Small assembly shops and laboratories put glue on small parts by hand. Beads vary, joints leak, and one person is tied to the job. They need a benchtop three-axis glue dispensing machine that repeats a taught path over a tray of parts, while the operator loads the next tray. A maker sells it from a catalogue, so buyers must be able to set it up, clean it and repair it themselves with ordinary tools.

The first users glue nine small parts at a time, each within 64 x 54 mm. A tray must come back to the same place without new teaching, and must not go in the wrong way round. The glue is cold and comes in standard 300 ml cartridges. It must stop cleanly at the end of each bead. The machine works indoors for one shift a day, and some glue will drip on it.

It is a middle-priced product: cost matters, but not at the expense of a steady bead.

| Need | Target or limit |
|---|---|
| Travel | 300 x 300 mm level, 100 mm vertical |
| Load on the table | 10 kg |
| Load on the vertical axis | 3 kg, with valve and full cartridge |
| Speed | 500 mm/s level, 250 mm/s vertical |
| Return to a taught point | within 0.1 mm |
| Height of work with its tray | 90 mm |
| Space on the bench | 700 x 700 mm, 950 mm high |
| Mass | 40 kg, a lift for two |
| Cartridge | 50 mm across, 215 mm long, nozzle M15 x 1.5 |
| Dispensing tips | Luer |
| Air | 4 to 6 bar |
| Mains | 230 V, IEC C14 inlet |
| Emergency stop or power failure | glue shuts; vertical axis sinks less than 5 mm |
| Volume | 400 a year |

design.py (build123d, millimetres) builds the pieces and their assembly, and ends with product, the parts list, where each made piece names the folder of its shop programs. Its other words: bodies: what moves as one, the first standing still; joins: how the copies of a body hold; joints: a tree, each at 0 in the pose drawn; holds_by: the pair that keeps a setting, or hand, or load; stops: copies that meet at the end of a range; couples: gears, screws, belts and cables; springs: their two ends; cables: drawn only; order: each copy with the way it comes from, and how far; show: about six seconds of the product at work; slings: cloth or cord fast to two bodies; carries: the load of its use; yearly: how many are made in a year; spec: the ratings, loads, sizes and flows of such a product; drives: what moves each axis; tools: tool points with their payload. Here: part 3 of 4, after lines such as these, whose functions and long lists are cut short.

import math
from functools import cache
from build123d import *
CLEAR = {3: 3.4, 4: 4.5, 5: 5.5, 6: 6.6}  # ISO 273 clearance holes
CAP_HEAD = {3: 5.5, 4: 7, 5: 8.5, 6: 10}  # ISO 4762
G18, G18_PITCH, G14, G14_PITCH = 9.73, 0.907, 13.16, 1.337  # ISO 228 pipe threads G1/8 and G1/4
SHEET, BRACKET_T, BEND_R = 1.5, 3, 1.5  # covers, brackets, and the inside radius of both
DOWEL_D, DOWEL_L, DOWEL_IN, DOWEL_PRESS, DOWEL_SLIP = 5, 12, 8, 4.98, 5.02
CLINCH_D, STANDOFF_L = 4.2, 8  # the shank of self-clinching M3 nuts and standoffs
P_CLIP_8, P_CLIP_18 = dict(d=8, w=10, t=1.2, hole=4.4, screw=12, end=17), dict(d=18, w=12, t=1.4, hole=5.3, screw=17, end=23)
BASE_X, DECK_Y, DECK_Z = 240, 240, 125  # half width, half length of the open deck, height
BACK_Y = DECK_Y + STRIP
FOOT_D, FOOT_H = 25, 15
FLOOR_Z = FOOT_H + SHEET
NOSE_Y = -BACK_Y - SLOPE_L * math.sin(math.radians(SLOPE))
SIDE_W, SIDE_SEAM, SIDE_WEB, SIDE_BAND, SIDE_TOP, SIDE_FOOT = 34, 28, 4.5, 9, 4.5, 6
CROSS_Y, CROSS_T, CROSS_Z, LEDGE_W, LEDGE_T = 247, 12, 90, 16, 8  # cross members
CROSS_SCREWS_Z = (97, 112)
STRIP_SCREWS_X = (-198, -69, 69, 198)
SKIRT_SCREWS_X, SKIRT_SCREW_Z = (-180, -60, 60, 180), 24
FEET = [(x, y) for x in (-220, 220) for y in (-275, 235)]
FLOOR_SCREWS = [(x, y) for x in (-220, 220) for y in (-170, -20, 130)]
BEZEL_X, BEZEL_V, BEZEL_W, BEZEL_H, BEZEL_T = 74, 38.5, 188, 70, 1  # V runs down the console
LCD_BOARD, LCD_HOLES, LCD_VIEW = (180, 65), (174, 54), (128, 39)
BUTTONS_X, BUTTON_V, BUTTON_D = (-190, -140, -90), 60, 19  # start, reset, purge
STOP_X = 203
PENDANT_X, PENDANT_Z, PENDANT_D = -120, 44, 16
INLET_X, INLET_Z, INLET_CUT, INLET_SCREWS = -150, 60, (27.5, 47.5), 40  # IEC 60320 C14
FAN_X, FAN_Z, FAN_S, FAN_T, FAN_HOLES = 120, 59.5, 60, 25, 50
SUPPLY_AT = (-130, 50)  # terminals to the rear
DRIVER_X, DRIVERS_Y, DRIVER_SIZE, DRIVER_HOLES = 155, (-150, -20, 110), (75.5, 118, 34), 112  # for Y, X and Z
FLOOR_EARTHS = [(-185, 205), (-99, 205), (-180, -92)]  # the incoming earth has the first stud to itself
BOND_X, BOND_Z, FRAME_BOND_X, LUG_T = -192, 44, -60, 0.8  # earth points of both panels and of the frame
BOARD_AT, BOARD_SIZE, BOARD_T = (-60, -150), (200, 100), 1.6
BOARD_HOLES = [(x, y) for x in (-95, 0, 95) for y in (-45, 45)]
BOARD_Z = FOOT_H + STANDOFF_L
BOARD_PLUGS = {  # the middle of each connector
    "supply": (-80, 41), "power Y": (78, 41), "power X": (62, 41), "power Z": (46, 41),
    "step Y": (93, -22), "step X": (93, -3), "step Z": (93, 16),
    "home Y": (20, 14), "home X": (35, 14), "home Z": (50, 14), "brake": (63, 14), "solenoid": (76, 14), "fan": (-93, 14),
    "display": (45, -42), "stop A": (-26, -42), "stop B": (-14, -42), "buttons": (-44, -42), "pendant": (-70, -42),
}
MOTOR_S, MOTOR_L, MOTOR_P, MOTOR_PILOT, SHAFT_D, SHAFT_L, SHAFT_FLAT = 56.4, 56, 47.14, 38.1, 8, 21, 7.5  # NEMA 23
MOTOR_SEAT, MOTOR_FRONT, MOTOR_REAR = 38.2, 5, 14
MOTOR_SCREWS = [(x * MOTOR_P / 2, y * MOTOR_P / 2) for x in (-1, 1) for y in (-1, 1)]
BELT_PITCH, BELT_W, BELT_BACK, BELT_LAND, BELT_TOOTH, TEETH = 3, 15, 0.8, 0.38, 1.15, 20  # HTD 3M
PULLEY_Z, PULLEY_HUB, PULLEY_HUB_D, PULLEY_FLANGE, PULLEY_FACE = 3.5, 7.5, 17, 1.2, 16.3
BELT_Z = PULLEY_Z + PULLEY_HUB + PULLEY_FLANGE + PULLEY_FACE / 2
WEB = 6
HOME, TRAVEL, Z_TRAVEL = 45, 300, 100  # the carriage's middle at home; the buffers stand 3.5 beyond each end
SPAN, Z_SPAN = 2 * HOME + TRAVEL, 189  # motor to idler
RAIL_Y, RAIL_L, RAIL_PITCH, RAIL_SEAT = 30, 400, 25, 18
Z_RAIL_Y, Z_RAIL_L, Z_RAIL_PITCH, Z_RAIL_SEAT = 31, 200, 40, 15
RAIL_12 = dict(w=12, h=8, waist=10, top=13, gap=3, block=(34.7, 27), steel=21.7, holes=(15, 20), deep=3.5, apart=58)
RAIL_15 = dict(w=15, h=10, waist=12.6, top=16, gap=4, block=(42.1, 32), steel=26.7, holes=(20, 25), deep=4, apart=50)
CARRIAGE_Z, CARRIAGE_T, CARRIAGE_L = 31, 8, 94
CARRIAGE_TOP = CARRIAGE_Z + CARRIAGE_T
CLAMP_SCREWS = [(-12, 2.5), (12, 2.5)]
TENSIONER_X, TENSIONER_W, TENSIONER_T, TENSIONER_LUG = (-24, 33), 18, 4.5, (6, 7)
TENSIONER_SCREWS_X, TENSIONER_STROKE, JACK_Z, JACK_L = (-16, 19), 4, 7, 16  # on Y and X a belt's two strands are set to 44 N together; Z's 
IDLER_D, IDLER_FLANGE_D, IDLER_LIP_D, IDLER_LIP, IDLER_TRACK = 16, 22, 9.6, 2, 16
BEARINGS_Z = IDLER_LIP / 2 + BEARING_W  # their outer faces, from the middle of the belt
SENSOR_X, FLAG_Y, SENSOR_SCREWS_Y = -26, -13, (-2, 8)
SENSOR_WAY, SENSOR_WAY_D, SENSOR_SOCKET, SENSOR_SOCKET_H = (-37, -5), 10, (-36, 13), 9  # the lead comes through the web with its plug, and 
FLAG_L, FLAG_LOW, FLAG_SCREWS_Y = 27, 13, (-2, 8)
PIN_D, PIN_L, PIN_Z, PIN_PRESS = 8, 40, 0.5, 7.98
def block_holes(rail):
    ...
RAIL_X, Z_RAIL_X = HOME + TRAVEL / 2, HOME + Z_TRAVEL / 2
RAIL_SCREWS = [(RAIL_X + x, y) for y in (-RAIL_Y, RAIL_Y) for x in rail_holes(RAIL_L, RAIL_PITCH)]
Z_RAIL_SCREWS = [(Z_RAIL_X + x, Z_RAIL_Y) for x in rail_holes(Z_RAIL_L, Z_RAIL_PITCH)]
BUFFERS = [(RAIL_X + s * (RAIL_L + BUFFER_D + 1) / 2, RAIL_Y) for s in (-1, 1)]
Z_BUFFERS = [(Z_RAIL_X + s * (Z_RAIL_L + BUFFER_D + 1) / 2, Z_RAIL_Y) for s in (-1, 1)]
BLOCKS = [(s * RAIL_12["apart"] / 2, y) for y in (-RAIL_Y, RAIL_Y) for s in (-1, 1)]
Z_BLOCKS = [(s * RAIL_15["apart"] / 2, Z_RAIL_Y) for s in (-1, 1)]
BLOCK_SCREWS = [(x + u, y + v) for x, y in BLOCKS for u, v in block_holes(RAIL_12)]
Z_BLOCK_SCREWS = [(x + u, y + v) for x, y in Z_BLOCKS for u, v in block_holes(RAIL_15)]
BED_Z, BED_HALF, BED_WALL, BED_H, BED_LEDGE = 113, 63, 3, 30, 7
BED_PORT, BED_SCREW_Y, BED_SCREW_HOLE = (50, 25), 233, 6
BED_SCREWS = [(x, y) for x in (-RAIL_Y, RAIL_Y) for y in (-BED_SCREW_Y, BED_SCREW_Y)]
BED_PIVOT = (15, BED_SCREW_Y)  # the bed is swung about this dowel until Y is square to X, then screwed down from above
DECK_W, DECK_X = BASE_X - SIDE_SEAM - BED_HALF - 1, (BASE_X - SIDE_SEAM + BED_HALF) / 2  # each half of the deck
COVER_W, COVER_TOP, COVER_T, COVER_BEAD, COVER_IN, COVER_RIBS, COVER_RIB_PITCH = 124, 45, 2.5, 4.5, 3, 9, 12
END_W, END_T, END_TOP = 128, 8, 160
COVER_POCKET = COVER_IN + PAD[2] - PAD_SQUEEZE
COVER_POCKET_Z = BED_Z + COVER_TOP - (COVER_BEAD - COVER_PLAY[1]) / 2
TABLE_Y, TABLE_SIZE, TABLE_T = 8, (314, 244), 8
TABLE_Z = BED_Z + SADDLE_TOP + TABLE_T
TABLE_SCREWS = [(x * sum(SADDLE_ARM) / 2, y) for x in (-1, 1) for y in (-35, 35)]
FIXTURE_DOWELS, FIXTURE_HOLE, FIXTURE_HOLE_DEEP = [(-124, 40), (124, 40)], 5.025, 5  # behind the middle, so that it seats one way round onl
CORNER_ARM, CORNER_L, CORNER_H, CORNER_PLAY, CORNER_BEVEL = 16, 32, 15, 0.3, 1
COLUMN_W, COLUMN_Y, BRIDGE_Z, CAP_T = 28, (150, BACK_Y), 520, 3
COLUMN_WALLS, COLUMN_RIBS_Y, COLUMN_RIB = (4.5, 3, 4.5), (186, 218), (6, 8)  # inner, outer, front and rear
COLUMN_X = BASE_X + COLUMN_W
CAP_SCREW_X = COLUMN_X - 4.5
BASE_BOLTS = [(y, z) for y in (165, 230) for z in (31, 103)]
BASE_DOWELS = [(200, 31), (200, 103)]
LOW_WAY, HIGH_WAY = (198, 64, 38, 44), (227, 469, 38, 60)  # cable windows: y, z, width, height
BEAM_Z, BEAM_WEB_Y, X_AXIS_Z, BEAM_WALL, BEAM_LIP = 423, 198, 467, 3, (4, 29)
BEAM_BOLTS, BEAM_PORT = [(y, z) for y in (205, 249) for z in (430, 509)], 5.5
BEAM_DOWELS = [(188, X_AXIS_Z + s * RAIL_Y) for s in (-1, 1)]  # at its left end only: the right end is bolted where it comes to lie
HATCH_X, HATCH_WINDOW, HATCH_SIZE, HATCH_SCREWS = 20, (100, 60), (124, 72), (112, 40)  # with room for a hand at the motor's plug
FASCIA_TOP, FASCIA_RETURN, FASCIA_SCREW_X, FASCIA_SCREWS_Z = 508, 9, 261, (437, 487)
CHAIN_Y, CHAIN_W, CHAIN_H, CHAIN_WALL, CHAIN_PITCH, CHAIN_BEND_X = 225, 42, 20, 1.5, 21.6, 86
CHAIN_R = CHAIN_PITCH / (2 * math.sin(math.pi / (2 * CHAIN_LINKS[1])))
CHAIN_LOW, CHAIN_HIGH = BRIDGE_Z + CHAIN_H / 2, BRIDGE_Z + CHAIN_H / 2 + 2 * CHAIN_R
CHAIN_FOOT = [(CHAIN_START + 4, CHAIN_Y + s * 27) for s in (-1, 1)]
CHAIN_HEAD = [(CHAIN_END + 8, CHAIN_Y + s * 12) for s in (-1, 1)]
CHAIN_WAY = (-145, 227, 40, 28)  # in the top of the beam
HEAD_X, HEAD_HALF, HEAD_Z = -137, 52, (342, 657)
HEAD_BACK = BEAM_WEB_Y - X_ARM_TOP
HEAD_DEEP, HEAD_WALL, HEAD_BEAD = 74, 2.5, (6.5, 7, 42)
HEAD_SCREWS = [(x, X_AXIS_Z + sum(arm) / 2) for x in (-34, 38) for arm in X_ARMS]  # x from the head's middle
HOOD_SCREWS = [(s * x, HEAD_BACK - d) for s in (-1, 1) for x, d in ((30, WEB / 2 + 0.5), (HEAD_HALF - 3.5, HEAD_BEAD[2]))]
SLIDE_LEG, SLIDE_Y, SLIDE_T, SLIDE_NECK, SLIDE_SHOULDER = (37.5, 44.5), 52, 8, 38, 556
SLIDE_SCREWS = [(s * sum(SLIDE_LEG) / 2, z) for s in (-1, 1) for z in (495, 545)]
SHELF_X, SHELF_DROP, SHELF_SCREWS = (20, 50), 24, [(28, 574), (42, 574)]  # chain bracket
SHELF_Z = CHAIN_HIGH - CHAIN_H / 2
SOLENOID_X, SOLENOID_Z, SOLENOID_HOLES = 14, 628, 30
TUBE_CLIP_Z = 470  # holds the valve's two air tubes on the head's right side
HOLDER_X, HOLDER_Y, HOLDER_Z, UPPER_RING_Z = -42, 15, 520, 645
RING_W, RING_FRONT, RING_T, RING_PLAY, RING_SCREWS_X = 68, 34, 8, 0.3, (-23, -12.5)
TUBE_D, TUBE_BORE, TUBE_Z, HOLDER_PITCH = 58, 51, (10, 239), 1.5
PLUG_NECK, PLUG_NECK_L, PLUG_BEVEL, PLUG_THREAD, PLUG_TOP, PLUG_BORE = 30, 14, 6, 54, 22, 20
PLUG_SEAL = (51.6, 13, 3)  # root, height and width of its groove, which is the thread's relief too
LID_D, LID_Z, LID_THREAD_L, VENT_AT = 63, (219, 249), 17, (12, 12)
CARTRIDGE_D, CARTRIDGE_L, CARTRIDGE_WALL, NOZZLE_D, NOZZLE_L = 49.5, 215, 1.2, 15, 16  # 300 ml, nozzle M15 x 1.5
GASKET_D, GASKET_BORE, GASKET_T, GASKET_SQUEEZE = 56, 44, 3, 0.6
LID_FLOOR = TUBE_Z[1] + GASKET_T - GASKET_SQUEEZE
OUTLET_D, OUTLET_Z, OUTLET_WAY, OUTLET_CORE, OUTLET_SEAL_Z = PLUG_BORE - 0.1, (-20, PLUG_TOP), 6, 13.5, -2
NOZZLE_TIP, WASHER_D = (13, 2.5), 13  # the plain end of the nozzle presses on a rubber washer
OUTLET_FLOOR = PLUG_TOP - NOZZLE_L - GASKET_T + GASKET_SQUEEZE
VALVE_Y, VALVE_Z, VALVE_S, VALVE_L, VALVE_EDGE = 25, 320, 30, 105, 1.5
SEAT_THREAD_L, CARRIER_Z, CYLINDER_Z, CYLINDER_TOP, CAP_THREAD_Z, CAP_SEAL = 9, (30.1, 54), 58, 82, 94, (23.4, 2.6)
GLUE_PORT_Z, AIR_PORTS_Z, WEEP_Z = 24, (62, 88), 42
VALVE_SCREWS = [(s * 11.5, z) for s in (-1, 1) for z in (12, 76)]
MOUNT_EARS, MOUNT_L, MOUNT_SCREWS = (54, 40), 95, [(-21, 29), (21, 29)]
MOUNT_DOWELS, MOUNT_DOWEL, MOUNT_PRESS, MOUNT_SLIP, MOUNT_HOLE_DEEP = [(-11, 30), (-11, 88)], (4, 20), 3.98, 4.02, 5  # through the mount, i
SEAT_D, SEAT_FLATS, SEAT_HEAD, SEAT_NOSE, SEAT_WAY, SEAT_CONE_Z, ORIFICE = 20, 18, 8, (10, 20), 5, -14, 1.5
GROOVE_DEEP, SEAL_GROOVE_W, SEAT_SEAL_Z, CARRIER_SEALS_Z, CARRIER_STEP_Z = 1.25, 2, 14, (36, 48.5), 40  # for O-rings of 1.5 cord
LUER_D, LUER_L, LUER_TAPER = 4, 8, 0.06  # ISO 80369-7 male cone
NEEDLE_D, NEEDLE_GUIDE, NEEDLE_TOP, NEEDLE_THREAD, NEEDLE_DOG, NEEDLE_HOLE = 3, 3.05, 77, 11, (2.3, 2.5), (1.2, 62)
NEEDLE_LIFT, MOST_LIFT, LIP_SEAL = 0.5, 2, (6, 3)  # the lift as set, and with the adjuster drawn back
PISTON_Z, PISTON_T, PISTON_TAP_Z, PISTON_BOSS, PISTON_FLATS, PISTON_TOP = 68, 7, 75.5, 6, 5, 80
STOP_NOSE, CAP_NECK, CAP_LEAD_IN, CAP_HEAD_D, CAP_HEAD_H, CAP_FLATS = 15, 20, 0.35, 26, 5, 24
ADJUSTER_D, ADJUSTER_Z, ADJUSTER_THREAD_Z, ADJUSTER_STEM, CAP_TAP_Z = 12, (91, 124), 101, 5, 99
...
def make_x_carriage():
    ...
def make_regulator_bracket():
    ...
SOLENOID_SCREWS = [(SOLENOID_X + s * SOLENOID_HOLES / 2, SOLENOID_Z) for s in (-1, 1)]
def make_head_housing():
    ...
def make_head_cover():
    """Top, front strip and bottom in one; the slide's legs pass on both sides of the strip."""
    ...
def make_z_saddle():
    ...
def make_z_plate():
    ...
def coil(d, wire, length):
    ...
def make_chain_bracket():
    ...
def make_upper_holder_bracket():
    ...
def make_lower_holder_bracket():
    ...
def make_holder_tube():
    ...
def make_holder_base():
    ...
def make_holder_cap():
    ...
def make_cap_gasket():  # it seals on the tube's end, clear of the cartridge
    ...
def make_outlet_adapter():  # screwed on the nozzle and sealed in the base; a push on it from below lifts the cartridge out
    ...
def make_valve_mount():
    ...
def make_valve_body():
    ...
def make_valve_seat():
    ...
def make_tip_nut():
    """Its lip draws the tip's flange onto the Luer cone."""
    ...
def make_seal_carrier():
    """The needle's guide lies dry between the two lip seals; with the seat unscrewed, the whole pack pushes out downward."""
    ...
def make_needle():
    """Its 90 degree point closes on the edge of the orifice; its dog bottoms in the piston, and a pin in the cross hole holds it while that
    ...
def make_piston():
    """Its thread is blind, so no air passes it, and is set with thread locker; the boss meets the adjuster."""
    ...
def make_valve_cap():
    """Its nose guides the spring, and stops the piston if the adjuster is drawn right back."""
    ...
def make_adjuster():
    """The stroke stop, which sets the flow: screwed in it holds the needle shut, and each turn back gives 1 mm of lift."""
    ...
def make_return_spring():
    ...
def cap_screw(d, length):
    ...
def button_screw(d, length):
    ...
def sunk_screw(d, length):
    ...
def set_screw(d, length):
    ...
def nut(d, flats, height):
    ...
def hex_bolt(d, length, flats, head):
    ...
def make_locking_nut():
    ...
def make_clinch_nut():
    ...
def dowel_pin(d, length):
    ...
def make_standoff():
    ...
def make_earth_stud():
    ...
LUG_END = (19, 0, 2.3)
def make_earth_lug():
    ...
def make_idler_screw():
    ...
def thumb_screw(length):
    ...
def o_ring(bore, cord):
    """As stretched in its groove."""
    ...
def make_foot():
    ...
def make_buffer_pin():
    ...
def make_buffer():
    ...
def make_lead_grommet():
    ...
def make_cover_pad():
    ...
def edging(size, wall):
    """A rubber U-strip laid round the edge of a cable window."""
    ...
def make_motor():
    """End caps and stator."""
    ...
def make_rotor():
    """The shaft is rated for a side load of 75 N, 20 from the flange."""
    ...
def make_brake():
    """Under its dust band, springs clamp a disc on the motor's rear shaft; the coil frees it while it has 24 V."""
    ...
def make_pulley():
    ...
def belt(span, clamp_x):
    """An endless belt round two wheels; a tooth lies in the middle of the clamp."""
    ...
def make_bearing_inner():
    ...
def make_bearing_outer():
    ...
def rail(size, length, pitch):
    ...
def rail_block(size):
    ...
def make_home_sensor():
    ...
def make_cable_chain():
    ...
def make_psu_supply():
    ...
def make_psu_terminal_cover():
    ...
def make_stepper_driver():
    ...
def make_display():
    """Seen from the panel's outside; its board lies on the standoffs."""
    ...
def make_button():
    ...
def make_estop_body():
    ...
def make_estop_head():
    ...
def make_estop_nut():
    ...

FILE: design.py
def make_estop_contacts():
    top = -ESTOP_MAX_PANEL - ESTOP_NUT_H - 2
    with BuildPart() as contacts:
        with Locations((0, 0, top - 3)):
            Box(ESTOP_COLLAR, ESTOP_COLLAR, 6)  # coupling on the body's end
        fillet(contacts.edges().filter_by(Axis.Z), 2)
        with Locations((0, 0, (top - 6 - ESTOP_DEEP) / 2)):
            with GridLocations(ESTOP_BLOCK_W, 0, ESTOP_BLOCKS, 1):
                Box(ESTOP_BLOCK_W - 0.3, ESTOP_BLOCK_L, ESTOP_DEEP + top - 6)
        if ESTOP_SCREW:
            with GridLocations(ESTOP_BLOCK_W, ESTOP_BLOCK_L, ESTOP_BLOCKS, 2):
                with Locations((0, 0, 8 - ESTOP_DEEP)):
                    Box(4.5, 12, 4.5, mode=Mode.SUBTRACT)  # the wire goes in at the block's end
            with GridLocations(ESTOP_BLOCK_W, ESTOP_BLOCK_L - 10, ESTOP_BLOCKS, 2):
                with Locations((0, 0, -ESTOP_DEEP)):
                    Cylinder(ESTOP_SCREW / 2 + 0.5, 6, mode=Mode.SUBTRACT)
                with Locations((0, 0, 2.2 - ESTOP_DEEP)):
                    Cylinder(ESTOP_SCREW / 2, 2.4)  # terminal screw, sunk
                with Locations((0, 0, 1 - ESTOP_DEEP)):
                    Box(ESTOP_SCREW, 1, 1.6, mode=Mode.SUBTRACT)
        else:
            with Locations((0, 0, -ESTOP_DEEP - ESTOP_TERM_L / 2)):
                with GridLocations(ESTOP_BLOCK_W, ESTOP_BLOCK_L - 1.6 * ESTOP_TERM_W, ESTOP_BLOCKS, 2):
                    Box(ESTOP_TERM_W, ESTOP_TERM_T, ESTOP_TERM_L)
    return contacts.part


def make_pendant_socket():  # GX16
    with BuildPart() as part:
        add(turned((0, -11), (PENDANT_D, -11), (PENDANT_D, 0), (19, 0), (19, 2.5), (PENDANT_D, 2.5), (PENDANT_D, 11.5), (13.2, 11.5), (13.2, 3), (0, 3)))
        with Locations((0, 0, 3)), PolarLocations(3.8, 5):
            Cylinder(0.5, 6, align=LOW)
    return part.part


def make_mains_inlet():
    with BuildPart() as part:
        with BuildSketch():
            Rectangle(31, 51.5)
            SlotOverall(50, 12)
        extrude(amount=3)
        with BuildSketch():
            RectangleRounded(INLET_CUT[0] - 0.5, INLET_CUT[1] - 0.5, 2)
        extrude(amount=-24)
        box((-12, 12), (-21.5, -5.5), (-13, 3), Mode.SUBTRACT)
        with Locations((-7, -15, -13), (0, -11, -13), (7, -15, -13)):
            Box(2, 4, 13, align=LOW)
        box((-11, 11), (-3, 4), (3, 4))  # fuse drawer
        box((-9, 9), (8, 20), (3, 6.5))  # rocker
        with Locations((-7, 14, -24), (0, 14, -24), (7, 14, -24), (0, -11, -24)):
            Box(0.8, 4.8, 8, align=HIGH)
        holes([(s * INLET_SCREWS / 2, 0, 3) for s in (-1, 1)], UP, CLEAR[3], 3)
    return part.part


def make_fan():
    with BuildPart() as part:
        with BuildSketch():
            RectangleRounded(FAN_S, FAN_S, 4)
            Circle(28.5, mode=Mode.SUBTRACT)
            with GridLocations(FAN_HOLES, FAN_HOLES, 2, 2):
                Circle(4.3 / 2, mode=Mode.SUBTRACT)
        extrude(amount=FAN_T)
        rod(31, (0, FAN_T - 2))
        with PolarLocations(22, 3):
            Box(15, 3, 2.5, align=LOW)
        with Locations((0, 0, 13)), PolarLocations(21, 7), Locations(Rot(40, 0, 0)):
            Box(13, 17, 1)
    return part.part


# ================================================================ bought: air and glue
def fitting(thread, thread_l, flats, body, height, tube):
    """Straight push-in fitting; the port's face is z = 0."""
    with BuildPart() as part:
        rod(thread, (-thread_l, 0))
        hexagon(flats, (0, 4.5))
        rod(body, (0, height))
        rod(tube + 2.5, (0, height + 2))
        rod(body - 1, (height + 1, height + 2.3))
        rod(tube, (3, height + 3), Mode.SUBTRACT)
        rod(0.6 * tube, (-thread_l, 3), Mode.SUBTRACT)
    return part.part


def elbow(thread, thread_l, flats, body, rise, reach, tube, barrels=(0,)):
    """Push-in elbow; its tube leaves toward +x."""
    with BuildPart() as part:
        rod(thread, (-thread_l, 0))
        hexagon(flats, (0, 4.5))
        rod(body - 1, (0, rise))
        with Locations(*[at((-body / 2, y, rise), RIGHT) for y in barrels]):
            Cylinder(body / 2, reach + body / 2, align=LOW)
            Cylinder(body / 2 - 1, reach + body / 2 + 2.5, align=LOW)
        holes([(reach + 2.5, y, rise) for y in barrels], RIGHT, tube, reach + 3.5)
        rod(0.6 * tube, (-thread_l, rise), Mode.SUBTRACT)
    return part.part


def make_regulator():
    """Knob up; the bracket's underside is z = 0, the ports look along y and the gauge's along +x."""
    with BuildPart() as part:
        add(turned((0, -38), (24, -38), (34, -31), (38, -7), (38, 0), (REGULATOR_NECK, 0), (REGULATOR_NECK, 14), (26, 14), (26, 20), (28, 20), (25, 52), (21, 56), (0, 56)))
        with Locations(at((0, 0, REGULATOR_PORT_Z), BACK)):
            Cylinder(10, 2 * REGULATOR_HALF)
        with Locations(at((0, 0, REGULATOR_PORT_Z), RIGHT)):
            Cylinder(8, REGULATOR_HALF + 2, align=LOW)
        with Locations((0, 0, 24)), PolarLocations(14.4, 10):
            Cylinder(2, 32, align=LOW, mode=Mode.SUBTRACT)
        for s in (-1, 1):
            holes([(0, s * REGULATOR_HALF, REGULATOR_PORT_Z)], (0, s, 0), G14, 9)
        holes([(REGULATOR_HALF + 2, 0, REGULATOR_PORT_Z)], RIGHT, G18, 11)
        holes([(0, REGULATOR_HALF, REGULATOR_PORT_Z)], BACK, 5, 2 * REGULATOR_HALF)
    return part.part


def make_regulator_nut():
    with BuildPart() as part:
        rod(37, (0, 11))
        rod(REGULATOR_NECK, (0, 11), Mode.SUBTRACT)
        with PolarLocations(19.3, 12):
            Cylinder(1.8, 11, align=LOW, mode=Mode.SUBTRACT)
    return part.part


def make_gauge_stem():
    down, up = (Align.CENTER, Align.CENTER, Align.MAX), (Align.CENTER, Align.CENTER, Align.MIN)
    with BuildPart() as stem:
        Box(GAUGE_SW, GAUGE_SW, GAUGE_NECK, align=up)  # the spanner flats
        Cylinder(GAUGE_TD / 2, GAUGE_TL - GAUGE_TIP, align=down)
        chamfer(stem.edges().group_by(Axis.Z)[0], GAUGE_PITCH / 2)
        Cylinder(GAUGE_TIPD / 2, GAUGE_TL, align=down)
        Cylinder(GAUGE_TIPD / 4, GAUGE_TL + 2, align=down, mode=Mode.SUBTRACT)
    return stem.part


def make_gauge_case():
    up = (Align.CENTER, Align.CENTER, Align.MIN)
    with BuildPart() as case:
        with Locations((0, 0, GAUGE_NECK)):
            Cylinder(GAUGE_D / 2 - 1, GAUGE_DEPTH, align=up)
        fillet(case.edges().group_by(Axis.Z)[0], 2)
        with Locations((0, 0, GAUGE_NECK + GAUGE_DEPTH - 6)):
            Cylinder(GAUGE_D / 2, 6, align=up)  # the ring that holds the window
        fillet(case.edges().group_by(Axis.Z)[-1], 0.9)
        with Locations((0, 0, GAUGE_NECK + GAUGE_DEPTH - 5)):
            Cylinder(GAUGE_D / 2 - 2.5, 5, align=up, mode=Mode.SUBTRACT)
    return case.part


def make_gauge_dial():
    with BuildPart() as dial:
        with BuildSketch(Plane.XY.offset(GAUGE_NECK + GAUGE_DEPTH - 5)):
            Circle(GAUGE_D / 2 - 2.6)
            with PolarLocations(GAUGE_D * 0.385, 51, -45, 270, endpoint=True):
                Rectangle(GAUGE_D * 0.03, GAUGE_D * 0.005, mode=Mode.SUBTRACT)
            with PolarLocations(GAUGE_D * 0.37, 11, -45, 270, endpoint=True):
                Rectangle(GAUGE_D * 0.06, GAUGE_D * 0.012, mode=Mode.SUBTRACT)
        extrude(amount=0.5)
    return dial.part


def make_gauge_pointer():
    with BuildPart() as pointer:
        with BuildSketch(Plane.XY.offset(GAUGE_NECK + GAUGE_DEPTH - 4.3)):
            Circle(GAUGE_D * 0.05)
            with Locations(Location((0, 0, 0), (0, 0, GAUGE_REST))):
                Polygon((-GAUGE_D * 0.025, -GAUGE_D * 0.13), (GAUGE_D * 0.025, -GAUGE_D * 0.13), (GAUGE_D * 0.004, GAUGE_D * 0.36), (-GAUGE_D * 0.004, GAUGE_D * 0.36), align=None)
        extrude(amount=0.5)
    return pointer.part


def make_shutoff_valve():
    low, high = SHUTOFF_Z
    return turned((G14, low), (SHUTOFF_D - 2, low), (SHUTOFF_D, low + 2), (SHUTOFF_D, high - 8), (13, high - 2), (13, high), (8, high), (8, high - 15), (5, high - 15), (5, low + 9), (G14, low + 9))


def make_coupler():
    with BuildPart() as part:
        add(turned((6, -55), (12, -55), (12, -47), (16, -45), (16, -32), (11, -30), (11, -24), (17, -22), (17, 0), (G14, 0), (G14, 8), (4.5, 8), (4.5, -40), (6, -40)))
        hexagon(17, (-7, 0))
        rod(4.5, (-10, 8), Mode.SUBTRACT)
    return part.part


def p_clip(size):
    """Its lower leg lies on z = 0, the screw stands toward +x."""
    t = size["t"]
    r, bend = (size["d"] + t) / 2, 1 + t / 2  # to the middle of the band
    loop_z, leg_z = r + t / 2, 1.5 * t + 0.2
    fall = math.degrees(math.asin((loop_z - leg_z - bend) / (r + bend)))
    bend_x = (r + bend) * math.cos(math.radians(fall))
    with BuildPart() as part:
        with BuildLine(Plane.XZ) as path:
            Line((size["end"], t / 2), (0, t / 2))
            CenterArc((0, loop_z), r, -90, -270 - fall)
            CenterArc((bend_x, leg_z + bend), bend, 180 - fall, 90 + fall)
            Line((bend_x, leg_z), (size["end"], leg_z))
        with BuildSketch(Plane(origin=(size["end"], 0, t / 2), x_dir=BACK, z_dir=LEFT)):
            Rectangle(size["w"], t)
        sweep(path=path.line)
        with Locations((size["screw"], 0)):
            Cylinder(size["hole"] / 2, 10, mode=Mode.SUBTRACT)
        fillet(part.edges().filter_by(Axis.Z).group_by(Axis.X)[-1], 0.4 * size["w"])
    return part.part


def make_solenoid():
    """Its mounting face is y = 0; the two outlets look up, the inlet to the rear and the plug to the left."""
    with BuildPart() as part:
        box((-20, 20), (0, 15), (-10, 10))
        box((-52, -20), (1, 15), (-3, 10))
        with Locations((-6, 8, 10), (6, 8, 10)):
            Cylinder(4.5, 8, align=LOW)
        with Locations(at((0, 15, 0), BACK)):
            Cylinder(5.5, 8, align=LOW)
        holes([(-6, 8, 18), (6, 8, 18)], UP, 4, 12)
        holes([(0, 23, 0)], BACK, 6, 12)
        holes([(s * SOLENOID_HOLES / 2, 15, 0) for s in (-1, 1)], BACK, 3.2, 15)
    return part.part


def make_vent_valve():
    with BuildPart() as part:
        rod(5, (-4, 0))
        hexagon(9, (0, 5))
        rod(5, (0, 7))
        rod(7, (7, 9))
    return part.part


def make_cartridge():
    bore = CARTRIDGE_D - 2 * CARTRIDGE_WALL
    return turned((8, -NOZZLE_L), (NOZZLE_TIP[0], -NOZZLE_L), (NOZZLE_TIP[0], NOZZLE_TIP[1] - NOZZLE_L), (NOZZLE_D, NOZZLE_TIP[1] - NOZZLE_L), (NOZZLE_D, 0),
                  (CARTRIDGE_D, 0), (CARTRIDGE_D, CARTRIDGE_L), (bore, CARTRIDGE_L), (bore, 2), (8, 2))


def make_cartridge_piston():
    bore = CARTRIDGE_D - 2 * CARTRIDGE_WALL
    return turned((0, 0), (bore, 0), (bore, 22), (bore - 2.4, 22), (bore - 2.4, 2), (0, 2))


def make_lip_seal():
    d, h = LIP_SEAL
    return turned((NEEDLE_D, 0), (d, 0), (d, h), (d - 1, h), (d - 1, 1), (NEEDLE_D + 1, 1), (NEEDLE_D + 1, h), (NEEDLE_D, h))


def make_tip():
    cone, mouth = -SEAT_NOSE[1] - LUER_L, LUER_D - 0.06
    return turned((0.8, TIP_Z), (1.2, TIP_Z), (1.2, cone - 9), (3.5, cone - 9), (6, cone - 1), (6, cone + 5), (7.8, cone + 5), (7.8, cone + 6), (mouth + 6 * LUER_TAPER, cone + 6),
                  (mouth, cone), (3, cone - 3), (0.8, cone - 5))


Y_STAND, X_STAND, Z_STAND = RAIL_X - TABLE_Y, RAIL_X + HEAD_X, HOME  # each carriage, from its motor
AXES = [Location(Y_AXIS), Location(X_AXIS), Location(Z_AXIS)]
STANDS, SPANS = (Y_STAND, X_STAND, Z_STAND), (SPAN, SPAN, Z_SPAN)
CARRIAGES = [axis * Pos(stand, 0, 0) for axis, stand in zip(AXES, STANDS)]
IDLERS = [axis * Pos(span, 0, 0) for axis, span in zip(AXES, SPANS)]
ROTORS = [axis * Rot(0, 0, -(stand % BELT_PITCH) * 360 / (TEETH * BELT_PITCH)) for axis, stand in zip(AXES, STANDS)]
MOTORS = [axis * Rot(0, 0, a) for axis, a in zip(AXES, (0, 0, -90))]
HEAD = Pos(HEAD_X, 0, 0)
HOLDER = Pos(HEAD_X + HOLDER_X, HOLDER_Y, HOLDER_Z)
VALVE = Pos(HEAD_X, VALVE_Y, VALVE_Z)
TABLE = Pos(0, TABLE_Y, TABLE_Z)
SUPPLY = Pos(*SUPPLY_AT, FLOOR_Z) * Rot(0, 0, 90)
PANEL = Location(CONSOLE)
DISPLAY = PANEL * Pos(BEZEL_X, -BEZEL_V, 0)
BUTTONS = [PANEL * Pos(x, -BUTTON_V, 0) for x in BUTTONS_X]
STOP = PANEL * Pos(STOP_X, -BUTTON_V, 0)
PENDANT = at((PENDANT_X, NOSE_Y, PENDANT_Z), FRONT)
INLET = Location(Plane((INLET_X, BACK_Y, INLET_Z), x_dir=LEFT, z_dir=BACK))
FAN = Location(Plane((FAN_X, BACK_Y - SHEET, FAN_Z), x_dir=RIGHT, z_dir=FRONT))
REGULATORS = [Pos(REGULATOR_X, REGULATOR_Y, z) for z in REGULATORS_Z]
GAUGES = [place * Location(Plane((REGULATOR_HALF + 2, 0, REGULATOR_PORT_Z), x_dir=BACK, z_dir=RIGHT)) for place in REGULATORS]
SHUTOFF = Pos(SHUTOFF_X, SHUTOFF_Y, 0)
FLIP = Rot(180, 0, 0)
TILTED = (0, -0.5, math.sqrt(0.75))


def port(point, way, tube_way):
    return Location(Plane(point, x_dir=tube_way, z_dir=way))


DECKS = [Rot(0, 0, a) * Pos(DECK_X, 0, DECK_Z - SHEET) for a in (180, 0)]
EARTHS = [*[Pos(p) for p in on(FOOT_H, FLOOR_EARTHS)], port((BOND_X, NOSE_Y, BOND_Z), BACK, RIGHT), port((BOND_X, BACK_Y, BOND_Z), FRONT, UP),
          *[place * port((0, 0, SHEET), DOWN, BACK) for place in DECKS]]  # studs: floor, front and rear panel, left and right deck
LUG_FANS = [(0,), (-90, 90, 180), (-90, 0, 90), (0,), (0,), (0,), (0,)]  # the lugs on each stud
FRAME_BOND = port((FRAME_BOND_X, CROSS_Y, CROSS_Z), DOWN, LEFT)
LUGS = [stud * Pos(0, 0, SHEET + n * LUG_T) * Rot(0, 0, a) for stud, fan in zip(EARTHS, LUG_FANS) for n, a in enumerate(fan)] + [FRAME_BOND * Pos(0, 0, 0.5)]
TUBE_CLIP = HEAD * port((HEAD_HALF, HEAD_BACK - HEAD_BEAD[2] - P_CLIP_8["screw"], TUBE_CLIP_Z), RIGHT, BACK)
PIPE_CLIP = port((COLUMN_X, SHUTOFF_Y, SHUTOFF_CLIP_Z), RIGHT, BACK)
AIR_ELBOWS = [VALVE * port((VALVE_S / 2, 0, z), RIGHT, way) for z, way in zip(AIR_PORTS_Z, (TILTED, UP))]
GLUE_ELBOW = VALVE * port((0, -VALVE_S / 2, GLUE_PORT_Z), FRONT, DOWN)
INLET_ELBOWS = [place * port((0, -REGULATOR_HALF, REGULATOR_PORT_Z), FRONT, way) for place, way in zip(REGULATORS, (DOWN, UP))]
OUTLET_ELBOWS = [place * port((0, REGULATOR_HALF, REGULATOR_PORT_Z), BACK, UP) for place in REGULATORS]
AIR_ELBOW, GLUE_FITTING, SUPPLY_ELBOW, LONG_ELBOW = (5, 4, 8, 9.5, 9.5, 13, 4), (G18, 6, 13, 13, 12, 17, 6), (G14, 7, 16, 12, 13, 18, 6), (G14, 7, 16, 15, 28, 18, 6)
STRAIGHT = (G18, 6, 13, 11.8, 14, 6)

if __name__ == "__main__":
    cross_member, y_end_plate, corner_block, dowel, standoff = make_cross_member(), make_y_end_plate(), make_corner_block(), dowel_pin(DOWEL_D, DOWEL_L), make_standoff()
    motor, rotor, pulley, long_belt, clamp, flag = make_motor(), make_rotor(), make_pulley(), belt(SPAN, X_STAND), make_belt_clamp(), make_flag()
    tensioner, axle, idler, inner_ring, outer_ring = make_tensioner(), make_idler_axle(), make_idler(), make_bearing_inner(), make_bearing_outer()
    rail_12, block_12, block_15, sensor, buffer = rail(RAIL_12, RAIL_L, RAIL_PITCH), rail_block(RAIL_12), rail_block(RAIL_15), make_home_sensor(), make_buffer()
    foot, driver, button, idler_screw, lip_seal = make_foot(), make_stepper_driver(), make_button(), make_idler_screw(), make_lip_seal()
    spacer, grommet, pad, mount_dowel = coil(6.9, 0.9, IDLER_LIP), make_lead_grommet(), make_cover_pad(), dowel_pin(*MOUNT_DOWEL)
    bracket, regulator, regulator_nut = make_regulator_bracket(), make_regulator(), make_regulator_nut()
    stem, gauge, dial, pointer = make_gauge_stem(), make_gauge_case(), make_gauge_dial(), make_gauge_pointer()
    air_elbow, outlet_elbow, straight = elbow(*AIR_ELBOW), elbow(*SUPPLY_ELBOW), fitting(*STRAIGHT)
    stud, lug, locking_nut, clinch_nut, deck, buffer_pin = make_earth_stud(), make_earth_lug(), make_locking_nut(), make_clinch_nut(), make_deck(), make_buffer_pin()

    buffer_seats = [(axis * Pos(p), seat) for axis, spots, seat in zip(AXES, (BUFFERS, BUFFERS, Z_BUFFERS), (RAIL_SEAT, RAIL_SEAT, Z_RAIL_SEAT)) for p in spots]
    top, inner = DECK_Z + SHEET, BASE_X + COLUMN_WALLS[0]
    board_holes = [(BOARD_AT[0] + x, BOARD_AT[1] + y) for x, y in BOARD_HOLES]
    assembly = Compound(children=[
        # base
        Pos() * make_left_side(),  # Left side-1
        Pos() * make_right_side(),  # Right side-1
        *[Rot(0, 0, a) * cross_member for a in (180, 0)],  # Cross member
        *[at((s * BASE_X, y, z), (s, 0, 0)) * sunk_screw(5, 20) for s in (-1, 1) for y in (-CROSS_Y, CROSS_Y) for z in CROSS_SCREWS_Z],  # Frame screw
        AXES[0] * make_y_bed(),  # Y bed-1
        *[Pos(p) * cap_screw(5, 25) for p in on(BED_Z + RAIL_SEAT, BED_SCREWS)],  # Bed screw
        *[place * deck for place in DECKS],  # Deck
        Pos() * make_front_panel(),  # Front panel-1
        Pos() * make_rear_panel(),  # Rear panel-1
        *[Pos(x, y, top) * button_screw(4, 10) for y in (-CROSS_Y, CROSS_Y) for x in STRIP_SCREWS_X],  # Strip screw
        *[at((x, y, SKIRT_SCREW_Z), way) * button_screw(3, 5) for y, way in ((NOSE_Y, FRONT), (BACK_Y, BACK)) for x in SKIRT_SCREWS_X],  # Skirt screw
        Pos() * make_floor(),  # Floor-1
        *[at(p, DOWN) * button_screw(4, 8) for p in on(FOOT_H, FLOOR_SCREWS)],  # Floor screw
        *[Pos(p) * foot for p in on(FOOT_H, FEET)],  # Foot
        *[at((x, y, SKIRT_SCREW_Z), way) * clinch_nut for y, way in ((NOSE_Y + 2 * SHEET, BACK), (BACK_Y - 2 * SHEET, FRONT)) for x in SKIRT_SCREWS_X],  # Clinch nut
        *[at((DRIVER_X, y + s * DRIVER_HOLES / 2, FOOT_H), DOWN) * clinch_nut for y in DRIVERS_Y for s in (-1, 1)],  # Clinch nut
        *[INLET * Pos(s * INLET_SCREWS / 2, 0, -SHEET) * FLIP * clinch_nut for s in (-1, 1)],  # Clinch nut
        # electrics
        SUPPLY * make_psu_supply(),  # Power supply-1
        SUPPLY * make_psu_terminal_cover(),  # Terminal cover-1
        *[at(p, DOWN) * button_screw(4, 5) for p in on(FOOT_H, SUPPLY_SCREWS)],  # Supply screw
        *[Pos(DRIVER_X, y, FLOOR_Z) * driver for y in DRIVERS_Y],  # Stepper driver
        *[Pos(DRIVER_X, y + s * DRIVER_HOLES / 2, FLOOR_Z + 3) * button_screw(3, 6) for y in DRIVERS_Y for s in (-1, 1)],  # Driver screw
        *[Pos(p) * standoff for p in on(FOOT_H, board_holes)],  # Standoff
        *[DISPLAY * Pos(p) * FLIP * standoff for p in grid(LCD_HOLES)],  # Standoff
        Pos(*BOARD_AT, BOARD_Z) * make_controller_board(),  # Controller board-1
        *[Pos(p) * button_screw(3, 6) for p in on(BOARD_Z + BOARD_T, board_holes)],  # Board screw
        *[DISPLAY * Pos(p) * FLIP * button_screw(3, 6) for p in on(-STANDOFF_L - BOARD_T, grid(LCD_HOLES))],  # Board screw
        *[place * stud for place in EARTHS],  # Earth stud
        *[place * lug for place in LUGS],  # Earth lug
        *[place * Pos(0, 0, SHEET + len(fan) * LUG_T) * locking_nut for place, fan in zip(EARTHS, LUG_FANS)],  # Earth nut
        FRAME_BOND * coil(8, 1.85, 0.5),  # Earth washer-1
        LUGS[-1] * Pos(0, 0, LUG_T) * button_screw(4, 8),  # Earth screw-1
        DISPLAY * make_display(),  # Display-1
        DISPLAY * make_bezel(),  # Bezel-1
        *[place * button for place in BUTTONS],  # Push button
        *[place * Pos(0, 0, -SHEET) * FLIP * nut(BUTTON_D, 22, 3) for place in BUTTONS],  # Button nut
        STOP * make_estop_body(),  # Stop collar-1
        STOP * make_estop_head(),  # Stop mushroom-1
        STOP * Pos(0, 0, ESTOP_PANEL - SHEET) * make_estop_nut(),  # Stop nut-1
        STOP * make_estop_contacts(),  # Stop contacts-1
        PENDANT * make_pendant_socket(),  # Pendant socket-1
        PENDANT * Pos(0, 0, -SHEET) * FLIP * nut(PENDANT_D, 18, 2),  # Socket nut-1
        INLET * make_mains_inlet(),  # Mains inlet-1
        *[INLET * Pos(s * INLET_SCREWS / 2, 0, 3) * button_screw(3, 6) for s in (-1, 1)],  # Inlet screw
        FAN * make_fan(),  # Fan-1
        *[FAN * Pos(p) * FLIP * button_screw(4, 35) for p in on(-SHEET, grid((FAN_HOLES, FAN_HOLES)))],  # Fan screw
        *[FAN * Pos(p) * locking_nut for p in on(FAN_T, grid((FAN_HOLES, FAN_HOLES)))],  # Fan nut
        # the three belt axes, numbered Y, X, Z
        *[place * motor for place in MOTORS[:2]],  # Motor
        *[place * rotor for place in ROTORS[:2]],  # Rotor
        MOTORS[2] * motor,  # Brake motor-1
        ROTORS[2] * rotor,  # Brake rotor-1
        MOTORS[2] * make_brake(),  # Brake-1
        *[place * Pos(0, 0, PULLEY_Z) * pulley for place in ROTORS],  # Pulley
        *[place * at((SHAFT_FLAT - SHAFT_D / 2 + 5, 0, PULLEY_Z + PULLEY_HUB / 2), RIGHT) * set_screw(3, 5) for place in ROTORS],  # Pulley screw
        *[axis * at(p, DOWN) * cap_screw(4, 10) for axis in AXES for p in on(-MOTOR_FRONT, MOTOR_SCREWS)],  # Motor screw
        *[place * Pos(0, 0, WEB) * tensioner for place in IDLERS],  # Tensioner
        *[place * Pos(x, 0, WEB + TENSIONER_T) * cap_screw(4, 10) for place in IDLERS for x in TENSIONER_SCREWS_X],  # Tensioner screw
        *[place * at((TENSIONER_SCREWS_X[1] + CAP_HEAD[4] / 2 + JACK_L, 0, WEB + JACK_Z), RIGHT) * hex_bolt(3, JACK_L, 5.5, 2) for place in IDLERS],  # Jack screw
        *[place * at((TENSIONER_X[1], 0, WEB + JACK_Z), RIGHT) * nut(3, 5.5, 2.4) for place in IDLERS],  # Jack nut
        *[place * Pos(0, 0, BELT_Z) * axle for place in IDLERS],  # Idler axle
        *[place * Pos(0, 0, BELT_Z) * idler for place in IDLERS],  # Idler
        *[place * Pos(0, 0, BELT_Z + z) * inner_ring for place in IDLERS for z in (-BEARINGS_Z, IDLER_LIP / 2)],  # Bearing inner ring
        *[place * Pos(0, 0, BELT_Z + z) * outer_ring for place in IDLERS for z in (-BEARINGS_Z, IDLER_LIP / 2)],  # Bearing outer ring
        *[place * Pos(0, 0, BELT_Z - IDLER_LIP / 2) * spacer for place in IDLERS],  # Bearing spacer
        *[place * Pos(0, 0, BELT_Z + BEARINGS_Z) * idler_screw for place in IDLERS],  # Idler screw
        *[axis * Pos(0, 0, BELT_Z) * long_belt for axis in AXES[:2]],  # Long belt
        AXES[2] * Pos(0, 0, BELT_Z) * belt(Z_SPAN, Z_STAND),  # Z belt-1
        *[place * clamp for place in CARRIAGES],  # Belt clamp
        *[place * Pos(p) * cap_screw(3, 10) for place in CARRIAGES for p in on(CARRIAGE_TOP - 3, CLAMP_SCREWS)],  # Clamp screw
        *[place * flag for place in CARRIAGES],  # Flag
        *[place * at((-CARRIAGE_L / 2 - SHEET, y, CARRIAGE_Z + CARRIAGE_T / 2), LEFT) * button_screw(3, 6) for place in CARRIAGES for y in FLAG_SCREWS_Y],  # Flag screw
        *[axis * Pos(SENSOR_X, 0, WEB) * sensor for axis in AXES],  # Home sensor
        *[axis * Pos(SENSOR_X, y, WEB + 3) * button_screw(3, 8) for axis in AXES for y in SENSOR_SCREWS_Y],  # Sensor screw
        *[axis * Pos(*SENSOR_WAY, WEB) * grommet for axis in AXES],  # Lead grommet
        *[axis * Pos(RAIL_X, y, RAIL_SEAT) * rail_12 for axis in AXES[:2] for y in (-RAIL_Y, RAIL_Y)],  # Rail
        AXES[2] * Pos(Z_RAIL_X, Z_RAIL_Y, Z_RAIL_SEAT) * rail(RAIL_15, Z_RAIL_L, Z_RAIL_PITCH),  # Z rail-1
        *[axis * Pos(p) * cap_screw(3, 10) for axis in AXES[:2] for p in on(RAIL_SEAT + RAIL_12["h"] - 4.5, RAIL_SCREWS)],  # Rail screw
        *[AXES[2] * Pos(p) * cap_screw(3, 10) for p in on(Z_RAIL_SEAT + RAIL_15["h"] - 4.5, Z_RAIL_SCREWS)],  # Rail screw
        *[place * Pos(p) * block_12 for place in CARRIAGES[:2] for p in on(RAIL_SEAT, BLOCKS)],  # Rail block
        *[CARRIAGES[2] * Pos(p) * block_15 for p in on(Z_RAIL_SEAT, Z_BLOCKS)],  # Z block
        *[place * Pos(p) * cap_screw(3, 8) for place, spots in zip(CARRIAGES, (BLOCK_SCREWS, BLOCK_SCREWS, Z_BLOCK_SCREWS)) for p in on(CARRIAGE_TOP - 3, spots)],  # Block screw
        *[place * Pos(0, 0, PIN_Z) * buffer_pin for place, _ in buffer_seats],  # Buffer pin
        *[place * Pos(0, 0, seat) * buffer for place, seat in buffer_seats],  # Buffer
        # table
        CARRIAGES[0] * make_y_saddle(),  # Y saddle-1
        Pos(0, 0, BED_Z + COVER_TOP) * make_y_cover(),  # Y cover-1
        *[Rot(0, 0, a) * Pos(0, -DECK_Y, 0) * y_end_plate for a in (0, 180)],  # Y end plate
        *[port((0, s * (DECK_Y + COVER_POCKET), COVER_POCKET_Z), (0, -s, 0), RIGHT) * pad for s in (-1, 1)],  # Cover pad
        *[at((x, s * (DECK_Y + END_T), BED_Z + BED_PORT[1]), (0, s, 0)) * button_screw(4, 16) for s in (-1, 1) for x in (-BED_PORT[0], BED_PORT[0])],  # End plate screw
        TABLE * make_table(),  # Table-1
        *[TABLE * Pos(p) * sunk_screw(5, 16) for p in TABLE_SCREWS],  # Table screw
        *[TABLE * place * corner_block for place in corner_places()],  # Corner block
        *[TABLE * Pos(p) * cap_screw(4, 16) for p in on(CORNER_H - 5.5, corner_screws())],  # Corner screw
        TABLE * make_fixture(),  # Fixture-1
        # bridge
        Pos() * make_left_column(),  # Left column-1
        Pos() * make_right_column(),  # Right column-1
        AXES[1] * make_beam(),  # Beam-1
        *[at((s * (BASE_X - DOWEL_IN), y, z), (s, 0, 0)) * dowel for s, spots in ((-1, BASE_DOWELS), (1, BASE_DOWELS), (-1, BEAM_DOWELS)) for y, z in spots],  # Dowel
        *[Pos(p) * dowel for p in on(BED_Z - DOWEL_IN, [BED_PIVOT])],  # Dowel
        *[TABLE * Pos(p) * dowel for p in on(-DOWEL_IN, FIXTURE_DOWELS)],  # Dowel
        *[at((s * inner, y, z), (s, 0, 0)) * cap_screw(6, 12) for s in (-1, 1) for y, z in BASE_BOLTS],  # Column bolt
        *[at((s * inner, y, z), (s, 0, 0)) * cap_screw(6, 16) for s in (-1, 1) for y, z in BEAM_BOLTS],  # Beam bolt
        Pos(-BASE_X - COLUMN_W / 2, sum(COLUMN_Y) / 2, BRIDGE_Z) * make_left_column_cap(),  # Left column cap-1
        Pos(BASE_X + COLUMN_W / 2, sum(COLUMN_Y) / 2, BRIDGE_Z) * make_right_column_cap(),  # Right column cap-1
        *[Pos(s * CAP_SCREW_X, y, BRIDGE_Z) * sunk_screw(3, 8) for s in (-1, 1) for y in COLUMN_RIBS_Y],  # Cap screw
        AXES[1] * Pos(HATCH_X, 0, BEAM_WEB_Y - BACK_Y) * make_motor_hatch(),  # Motor hatch-1
        *[AXES[1] * at(p, DOWN) * button_screw(3, 5) for p in on(BEAM_WEB_Y - BACK_Y - SHEET, grid(HATCH_SCREWS, (HATCH_X, 0)))],  # Hatch screw
        Pos() * make_beam_cover(),  # Beam cover-1
        *[at((s * FASCIA_SCREW_X, COLUMN_Y[0] - SHEET, z), FRONT) * button_screw(3, 6) for s in (-1, 1) for z in FASCIA_SCREWS_Z],  # Cover screw
        port((BASE_X - SIDE_WEB, *LOW_WAY[:2]), RIGHT, BACK) * edging(LOW_WAY[2:], SIDE_WEB + COLUMN_WALLS[0]),  # Base edging-1
        port((BASE_X, *HIGH_WAY[:2]), RIGHT, BACK) * edging(HIGH_WAY[2:], COLUMN_WALLS[0]),  # Column edging-1
        Pos(*CHAIN_WAY[:2], BRIDGE_Z - BEAM_WALL) * edging(CHAIN_WAY[2:], BEAM_WALL),  # Beam edging-1
        CARRIAGES[1] * make_x_carriage(),  # X carriage-1
        Pos(CHAIN_BEND_X, CHAIN_Y, CHAIN_LOW + CHAIN_R) * make_cable_chain(),  # Cable chain-1
        *[Pos(p) * button_screw(3, 5) for p in on(BRIDGE_Z + CHAIN_WALL, CHAIN_FOOT) + on(SHELF_Z + CHAIN_WALL, CHAIN_HEAD)],  # Chain screw
        # head
        AXES[2] * make_head_housing(),  # Head housing-1
        *[HEAD * at((x, HEAD_BACK - WEB, z), FRONT) * cap_screw(4, 14) for x, z in HEAD_SCREWS],  # Housing screw
        HEAD * make_head_cover(),  # Head cover-1
        *[HEAD * at(p, way) * button_screw(3, 6) for z, way in ((HEAD_Z[1], UP), (HEAD_Z[0], DOWN)) for p in on(z, HOOD_SCREWS)],  # Cover screw
        HEAD * make_chain_bracket(),  # Chain bracket-1
        *[HEAD * at((x, HEAD_BACK + BRACKET_T, z), BACK) * button_screw(4, 8) for x, z in SHELF_SCREWS],  # Bracket screw
        HEAD * Pos(SOLENOID_X, HEAD_BACK, SOLENOID_Z) * make_solenoid(),  # Solenoid valve-1
        *[HEAD * at((x, HEAD_BACK + 15, z), BACK) * cap_screw(3, 20) for x, z in SOLENOID_SCREWS],  # Solenoid screw
        TUBE_CLIP * p_clip(P_CLIP_8),  # Tube clip-1
        TUBE_CLIP * Pos(P_CLIP_8["screw"], 0, 2 * P_CLIP_8["t"] + 0.2) * button_screw(4, 8),  # Tube clip screw-1
        # slide and cartridge holder
        CARRIAGES[2] * make_z_saddle(),  # Z saddle-1
        HEAD * Pos(0, SLIDE_Y, 0) * make_z_plate(),  # Z plate-1
        *[HEAD * at((x, SLIDE_Y + 4, z), FRONT) * cap_screw(4, 12) for x, z in SLIDE_SCREWS],  # Plate screw
        HOLDER * make_lower_holder_bracket(),  # Lower holder bracket-1
        HOLDER * Pos(0, 0, UPPER_RING_Z - HOLDER_Z) * make_upper_holder_bracket(),  # Upper holder bracket-1
        *[HEAD * at((x, SLIDE_Y + SLIDE_T, z - RING_T / 2), BACK) * sunk_screw(4, 16) for z in (HOLDER_Z, UPPER_RING_Z) for x in RING_SCREWS_X],  # Holder screw
        HOLDER * at((0, -PLUG_NECK / 2 - 20, -RING_T / 2), FRONT) * thumb_screw(20),  # Long thumb screw-1
        HOLDER * at((0, -TUBE_D / 2 - 8, UPPER_RING_Z - HOLDER_Z - RING_T / 2), FRONT) * thumb_screw(8),  # Short thumb screw-1
        HOLDER * make_holder_base(),  # Holder base-1
        HOLDER * Pos(0, 0, PLUG_SEAL[1]) * o_ring(51.2, 2),  # Base O-ring-1
        HOLDER * make_holder_tube(),  # Holder tube-1
        HOLDER * make_holder_cap(),  # Holder cap-1
        HOLDER * Pos(0, 0, LID_FLOOR - GASKET_T) * make_cap_gasket(),  # Cap gasket-1
        HOLDER * Pos(0, 0, PLUG_TOP) * make_cartridge(),  # Cartridge-1
        HOLDER * Pos(0, 0, PLUG_TOP + CARTRIDGE_L - 30) * make_cartridge_piston(),  # Cartridge piston-1
        HOLDER * make_outlet_adapter(),  # Outlet adapter-1
        HOLDER * Pos(0, 0, OUTLET_SEAL_Z) * o_ring(16.3, 2),  # Adapter O-ring-1
        HOLDER * Pos(0, 0, OUTLET_FLOOR) * coil(WASHER_D, (WASHER_D - OUTLET_WAY) / 2, GASKET_T),  # Nozzle washer-1
        HOLDER * Pos(0, 0, LID_Z[1]) * straight,  # Straight fitting-1
        HOLDER * Pos(0, 0, OUTLET_Z[0]) * FLIP * straight,  # Straight fitting-2
        HOLDER * Pos(*VENT_AT, LID_Z[1]) * make_vent_valve(),  # Vent valve-1
        # valve
        VALVE * make_valve_mount(),  # Valve mount-1
        *[VALVE * at((x, (VALVE_S / 2 + SLIDE_Y - VALVE_Y - MOUNT_DOWEL[1]) / 2, z), BACK) * mount_dowel for x, z in MOUNT_DOWELS],  # Mount dowel
        *[VALVE * at((x, VALVE_S / 2, z), FRONT) * cap_screw(4, 20) for x, z in MOUNT_SCREWS],  # Mount screw
        *[VALVE * at((x, VALVE_S / 2 + 5, z), BACK) * cap_screw(3, 10) for x, z in VALVE_SCREWS],  # Valve screw
        VALVE * make_valve_body(),  # Valve body-1
        VALVE * make_valve_seat(),  # Valve seat-1
        VALVE * make_seal_carrier(),  # Seal carrier-1
        VALVE * Pos(0, 0, CARRIER_Z[0] + LIP_SEAL[1]) * FLIP * lip_seal,  # Lip seal-1
        VALVE * Pos(0, 0, CARRIER_Z[1] - LIP_SEAL[1]) * lip_seal,  # Lip seal-2
        VALVE * Pos(0, 0, SEAT_SEAL_Z) * o_ring(11.25, 1.5),  # Seat O-ring-1
        VALVE * Pos(0, 0, CARRIER_SEALS_Z[0]) * o_ring(9.25, 1.5),  # Small O-ring-1
        VALVE * Pos(0, 0, CARRIER_SEALS_Z[1]) * o_ring(7.25, 1.5),  # Carrier O-ring-1
        VALVE * make_needle(),  # Needle-1
        VALVE * make_piston(),  # Piston-1
        VALVE * Pos(0, 0, PISTON_Z + PISTON_T / 2) * o_ring(16.3, 2),  # Piston O-ring-1
        VALVE * Pos(0, 0, PISTON_Z + PISTON_T) * make_return_spring(),  # Return spring-1
        VALVE * make_valve_cap(),  # Valve cap-1
        VALVE * Pos(0, 0, VALVE_L - CAP_SEAL[1] / 2) * o_ring(19.7, 2),  # Cap O-ring-1
        VALVE * make_adjuster(),  # Adjuster-1
        VALVE * Pos(0, 0, ADJUSTER_SEAL[1]) * o_ring(7.25, 1.5),  # Adjuster O-ring-1
        VALVE * Pos(0, 0, VALVE_L + CAP_HEAD_H) * nut(ADJUSTER_D, 18, 6),  # Lock nut-1
        VALVE * make_tip(),  # Dispensing tip-1
        VALVE * make_tip_nut(),  # Tip nut-1
        *[place * air_elbow for place in AIR_ELBOWS],  # Air elbow
        GLUE_ELBOW * elbow(*GLUE_FITTING),  # Glue elbow-1
        # air supply
        *[place * bracket for place in REGULATORS],  # Regulator bracket
        *[at((COLUMN_X + BRACKET_T, y, z + PERCH_SCREW_Z), RIGHT) * button_screw(4, 8) for z in REGULATORS_Z for y in COLUMN_RIBS_Y],  # Bracket screw
        *[place * regulator for place in REGULATORS],  # Regulator
        *[place * Pos(0, 0, BRACKET_T) * regulator_nut for place in REGULATORS],  # Regulator nut
        *[place * stem for place in GAUGES],  # Gauge stem
        *[place * gauge for place in GAUGES],  # Gauge case
        *[place * dial for place in GAUGES],  # Gauge dial
        *[place * pointer for place in GAUGES],  # Gauge pointer
        INLET_ELBOWS[0] * elbow(*SUPPLY_ELBOW, barrels=(-5.5, 5.5)),  # Twin elbow-1
        INLET_ELBOWS[1] * elbow(*LONG_ELBOW),  # Long elbow-1
        *[place * outlet_elbow for place in OUTLET_ELBOWS],  # Outlet elbow
        SHUTOFF * make_shutoff_valve(),  # Shutoff valve-1
        SHUTOFF * Pos(0, 0, SHUTOFF_Z[0]) * make_coupler(),  # Air coupler-1
        PIPE_CLIP * p_clip(P_CLIP_18),  # Pipe clip-1
        PIPE_CLIP * Pos(P_CLIP_18["screw"], 0, 2 * P_CLIP_18["t"] + 0.2) * button_screw(5, 10),  # Clip screw-1
    ])


# ================================================================ the product
def copies(name, first, last=None):
    return [f"{name}-{k}" for k in range(first, (last or first) + 1)]


def share(name, each, k):
    """The copies that belong to axis k (0 is Y, 1 is X, 2 is Z)."""
    each = each if isinstance(each, tuple) else (each,) * 3
    return copies(name, sum(each[:k]) + 1, sum(each[:k + 1]))


def put(names, way=None, travel=30):
    names = [names] if isinstance(names, str) else names
    return {"put": names, "from": list(way), "travel": travel} if way else {"put": names}


def laid(name):
    return {"put": [name], "in_place": "wound"}  # a belt is laid over its wheels, and an edging pressed round its window


def group(name, steps, way, travel):
    return [{"group": name, "steps": steps}, put("@" + name, way, travel)]


def made(name, material, finish, **more):
    return {name: {"folder": name.lower().replace(" ", "_"), "material": material, "finish": finish, **more}}


def bought(name, what, material, finish, grams, **more):
    return {name: {"bought": what, "material": material, "finish": finish, "grams": grams, **more}}


def stock(what, *names):
    return {name: {"bought": what} for name in names}


def thread(male, d, pitch, start, end):
    start, end = (p if isinstance(p, tuple) else (0, 0, p) for p in (start, end))
    return {"male": male, "d": d, "pitch": pitch, "from": list(start), "to": list(end)}


def block_threads(size):
    return [thread(False, 3, 0.5, (x, y, size["top"]), (x, y, size["top"] - size["deep"])) for x, y in block_holes(size)]


def spot(place, *point):
    return [round(v, 2) for v in (place * Pos(*point)).position]


def minus(way):
    return tuple(-v for v in way)


NAMES, PRESSURES = ("Y", "X", "Z"), ("glue pressure", "valve pressure")
ALONG, OUT = (FRONT, RIGHT, DOWN), (UP, FRONT, FRONT)  # each axis' own x and z
STATORS, SHAFTS = (["Motor-1"], ["Motor-2"], ["Brake motor-1", "Brake-1"]), ("Rotor-1", "Rotor-2", "Brake rotor-1")
BELTS, CARRIERS = ("Long belt-1", "Long belt-2", "Z belt-1"), ("Y saddle-1", "X carriage-1", "Z saddle-1")
BLOCK_SCREW_COUNT, RAIL_SCREW_COUNT = (len(BLOCK_SCREWS),) * 2 + (len(Z_BLOCK_SCREWS),), (len(RAIL_SCREWS),) * 2 + (len(Z_RAIL_SCREWS),)
RAILS, RAIL_BLOCKS = (copies("Rail", 1, 2), copies("Rail", 3, 4), ["Z rail-1"]), (copies("Rail block", 1, 4), copies("Rail block", 5, 8), copies("Z block", 1, 2))
CONSOLE_OUT = tuple(round(v, 4) for v in CONSOLE.z_dir)


def fixed_part(k):
    return [*RAILS[k], BELTS[k], *STATORS[k], *share("Rail screw", RAIL_SCREW_COUNT, k), *share("Motor screw", 4, k),
            *[c for name in ("Tensioner", "Jack screw", "Jack nut", "Idler axle", "Bearing spacer", "Idler screw", "Home sensor", "Lead grommet") for c in share(name, 1, k)],
            *[c for name in ("Tensioner screw", "Bearing inner ring", "Sensor screw", "Buffer pin", "Buffer") for c in share(name, 2, k)]]


def moving_part(k):
    return [CARRIERS[k], *RAIL_BLOCKS[k], *share("Block screw", BLOCK_SCREW_COUNT, k), *share("Belt clamp", 1, k), *share("Clamp screw", 2, k), *share("Flag", 1, k), *share("Flag screw", 2, k)]

def axis_steps(k):
    """Rails, drive and carriage of one axis."""
    name, n, out, along = NAMES[k], k + 1, OUT[k], ALONG[k]
    inner, outer, blocks = share("Bearing inner ring", 2, k), share("Bearing outer ring", 2, k), RAIL_BLOCKS[k]
    carriage = [put(CARRIERS[k]), put(f"Flag-{n}", minus(along)), put(share("Flag screw", 2, k), minus(along), 10)]
    return [
        put(RAILS[k], out), put(share("Rail screw", RAIL_SCREW_COUNT, k), out, 20),
        put(blocks[::2], minus(along), STANDS[k] + 60), put(blocks[1::2], along, SPANS[k] - STANDS[k] + 60), put(share("Buffer pin", 2, k), out, 20), put(share("Buffer", 2, k), out, 25),
        *group(f"{name} motor", [put([*STATORS[k], SHAFTS[k]]), put(f"Pulley-{n}", out), put(f"Pulley screw-{n}", tuple(round(v, 4) for v in Plane(ROTORS[k]).x_dir), 10)], minus(out), 100),
        put(share("Motor screw", 4, k), minus(out), 100 if k == 2 else 70),
        *group(f"{name} tensioner", [put(f"Tensioner-{n}"), put(f"Idler axle-{n}", out, 10),
                                     *group(f"{name} jack", [put(f"Jack screw-{n}"), put(f"Jack nut-{n}", minus(along), 15)], along, 15),
                                     *group(f"{name} idler", [put(f"Idler-{n}"), put([inner[0], outer[0]], minus(out), 20), put(f"Bearing spacer-{n}", out, 15),
                                                              put([inner[1], outer[1]], out, 20)], out, 25),
                                     put(f"Idler screw-{n}", out, 10)], out, 30),
        put(f"Lead grommet-{n}", out, 10), put(f"Home sensor-{n}", out), put(share("Sensor screw", 2, k), out, 12),
        put(f"Belt clamp-{n}", out), laid(BELTS[k]),
        put(share("Tensioner screw", 2, k), out, 15),  # the belt passes the idler's flange only while the tensioner is free
        *group(f"{name} carriage", carriage, out, 40), put(share("Block screw", BLOCK_SCREW_COUNT, k) + share("Clamp screw", 2, k), out, 15),
    ]


def cable(d, finish, *stops):
    """Each stop is a point and a direction; a body's name holds for the stops that follow it."""
    body, through = "frame", []
    for stop in stops:
        if isinstance(stop, str):
            body = stop
        else:
            through.append([body, [round(v, 2) for v in stop[0]], list(stop[1])])
    return {"d": d, "finish": finish, "through": through}


def plug(name, x=0, y=0):
    """Where a cable leaves a connector of the board; x and y lead from its middle to a single pin."""
    return (BOARD_AT[0] + BOARD_PLUGS[name][0] + x, BOARD_AT[1] + BOARD_PLUGS[name][1] + y, BOARD_Z + BOARD_T + 7), UP


def driver_plug(k, y):
    return DRIVER_X - DRIVER_SIZE[0] / 2 - 10, DRIVERS_Y[k] + y, FLOOR_Z + 19


def terminal(k):
    """L, N, earth, three minus and three plus."""
    return tuple(spot(SUPPLY, PSU_L / 2 - 5, 3 - PSU_W / 2 + (k + 0.5) * PSU_PITCH, PSU_H - 10.5))


def earth_wire(lug, *stops):
    """From one of the lugs on the floor."""
    return cable(2.5, "green plastic", (spot(LUGS[lug], *LUG_END), lug_way(lug)), *stops)


def lug_way(lug):
    return tuple(round(v) for v in Plane(LUGS[lug]).x_dir)
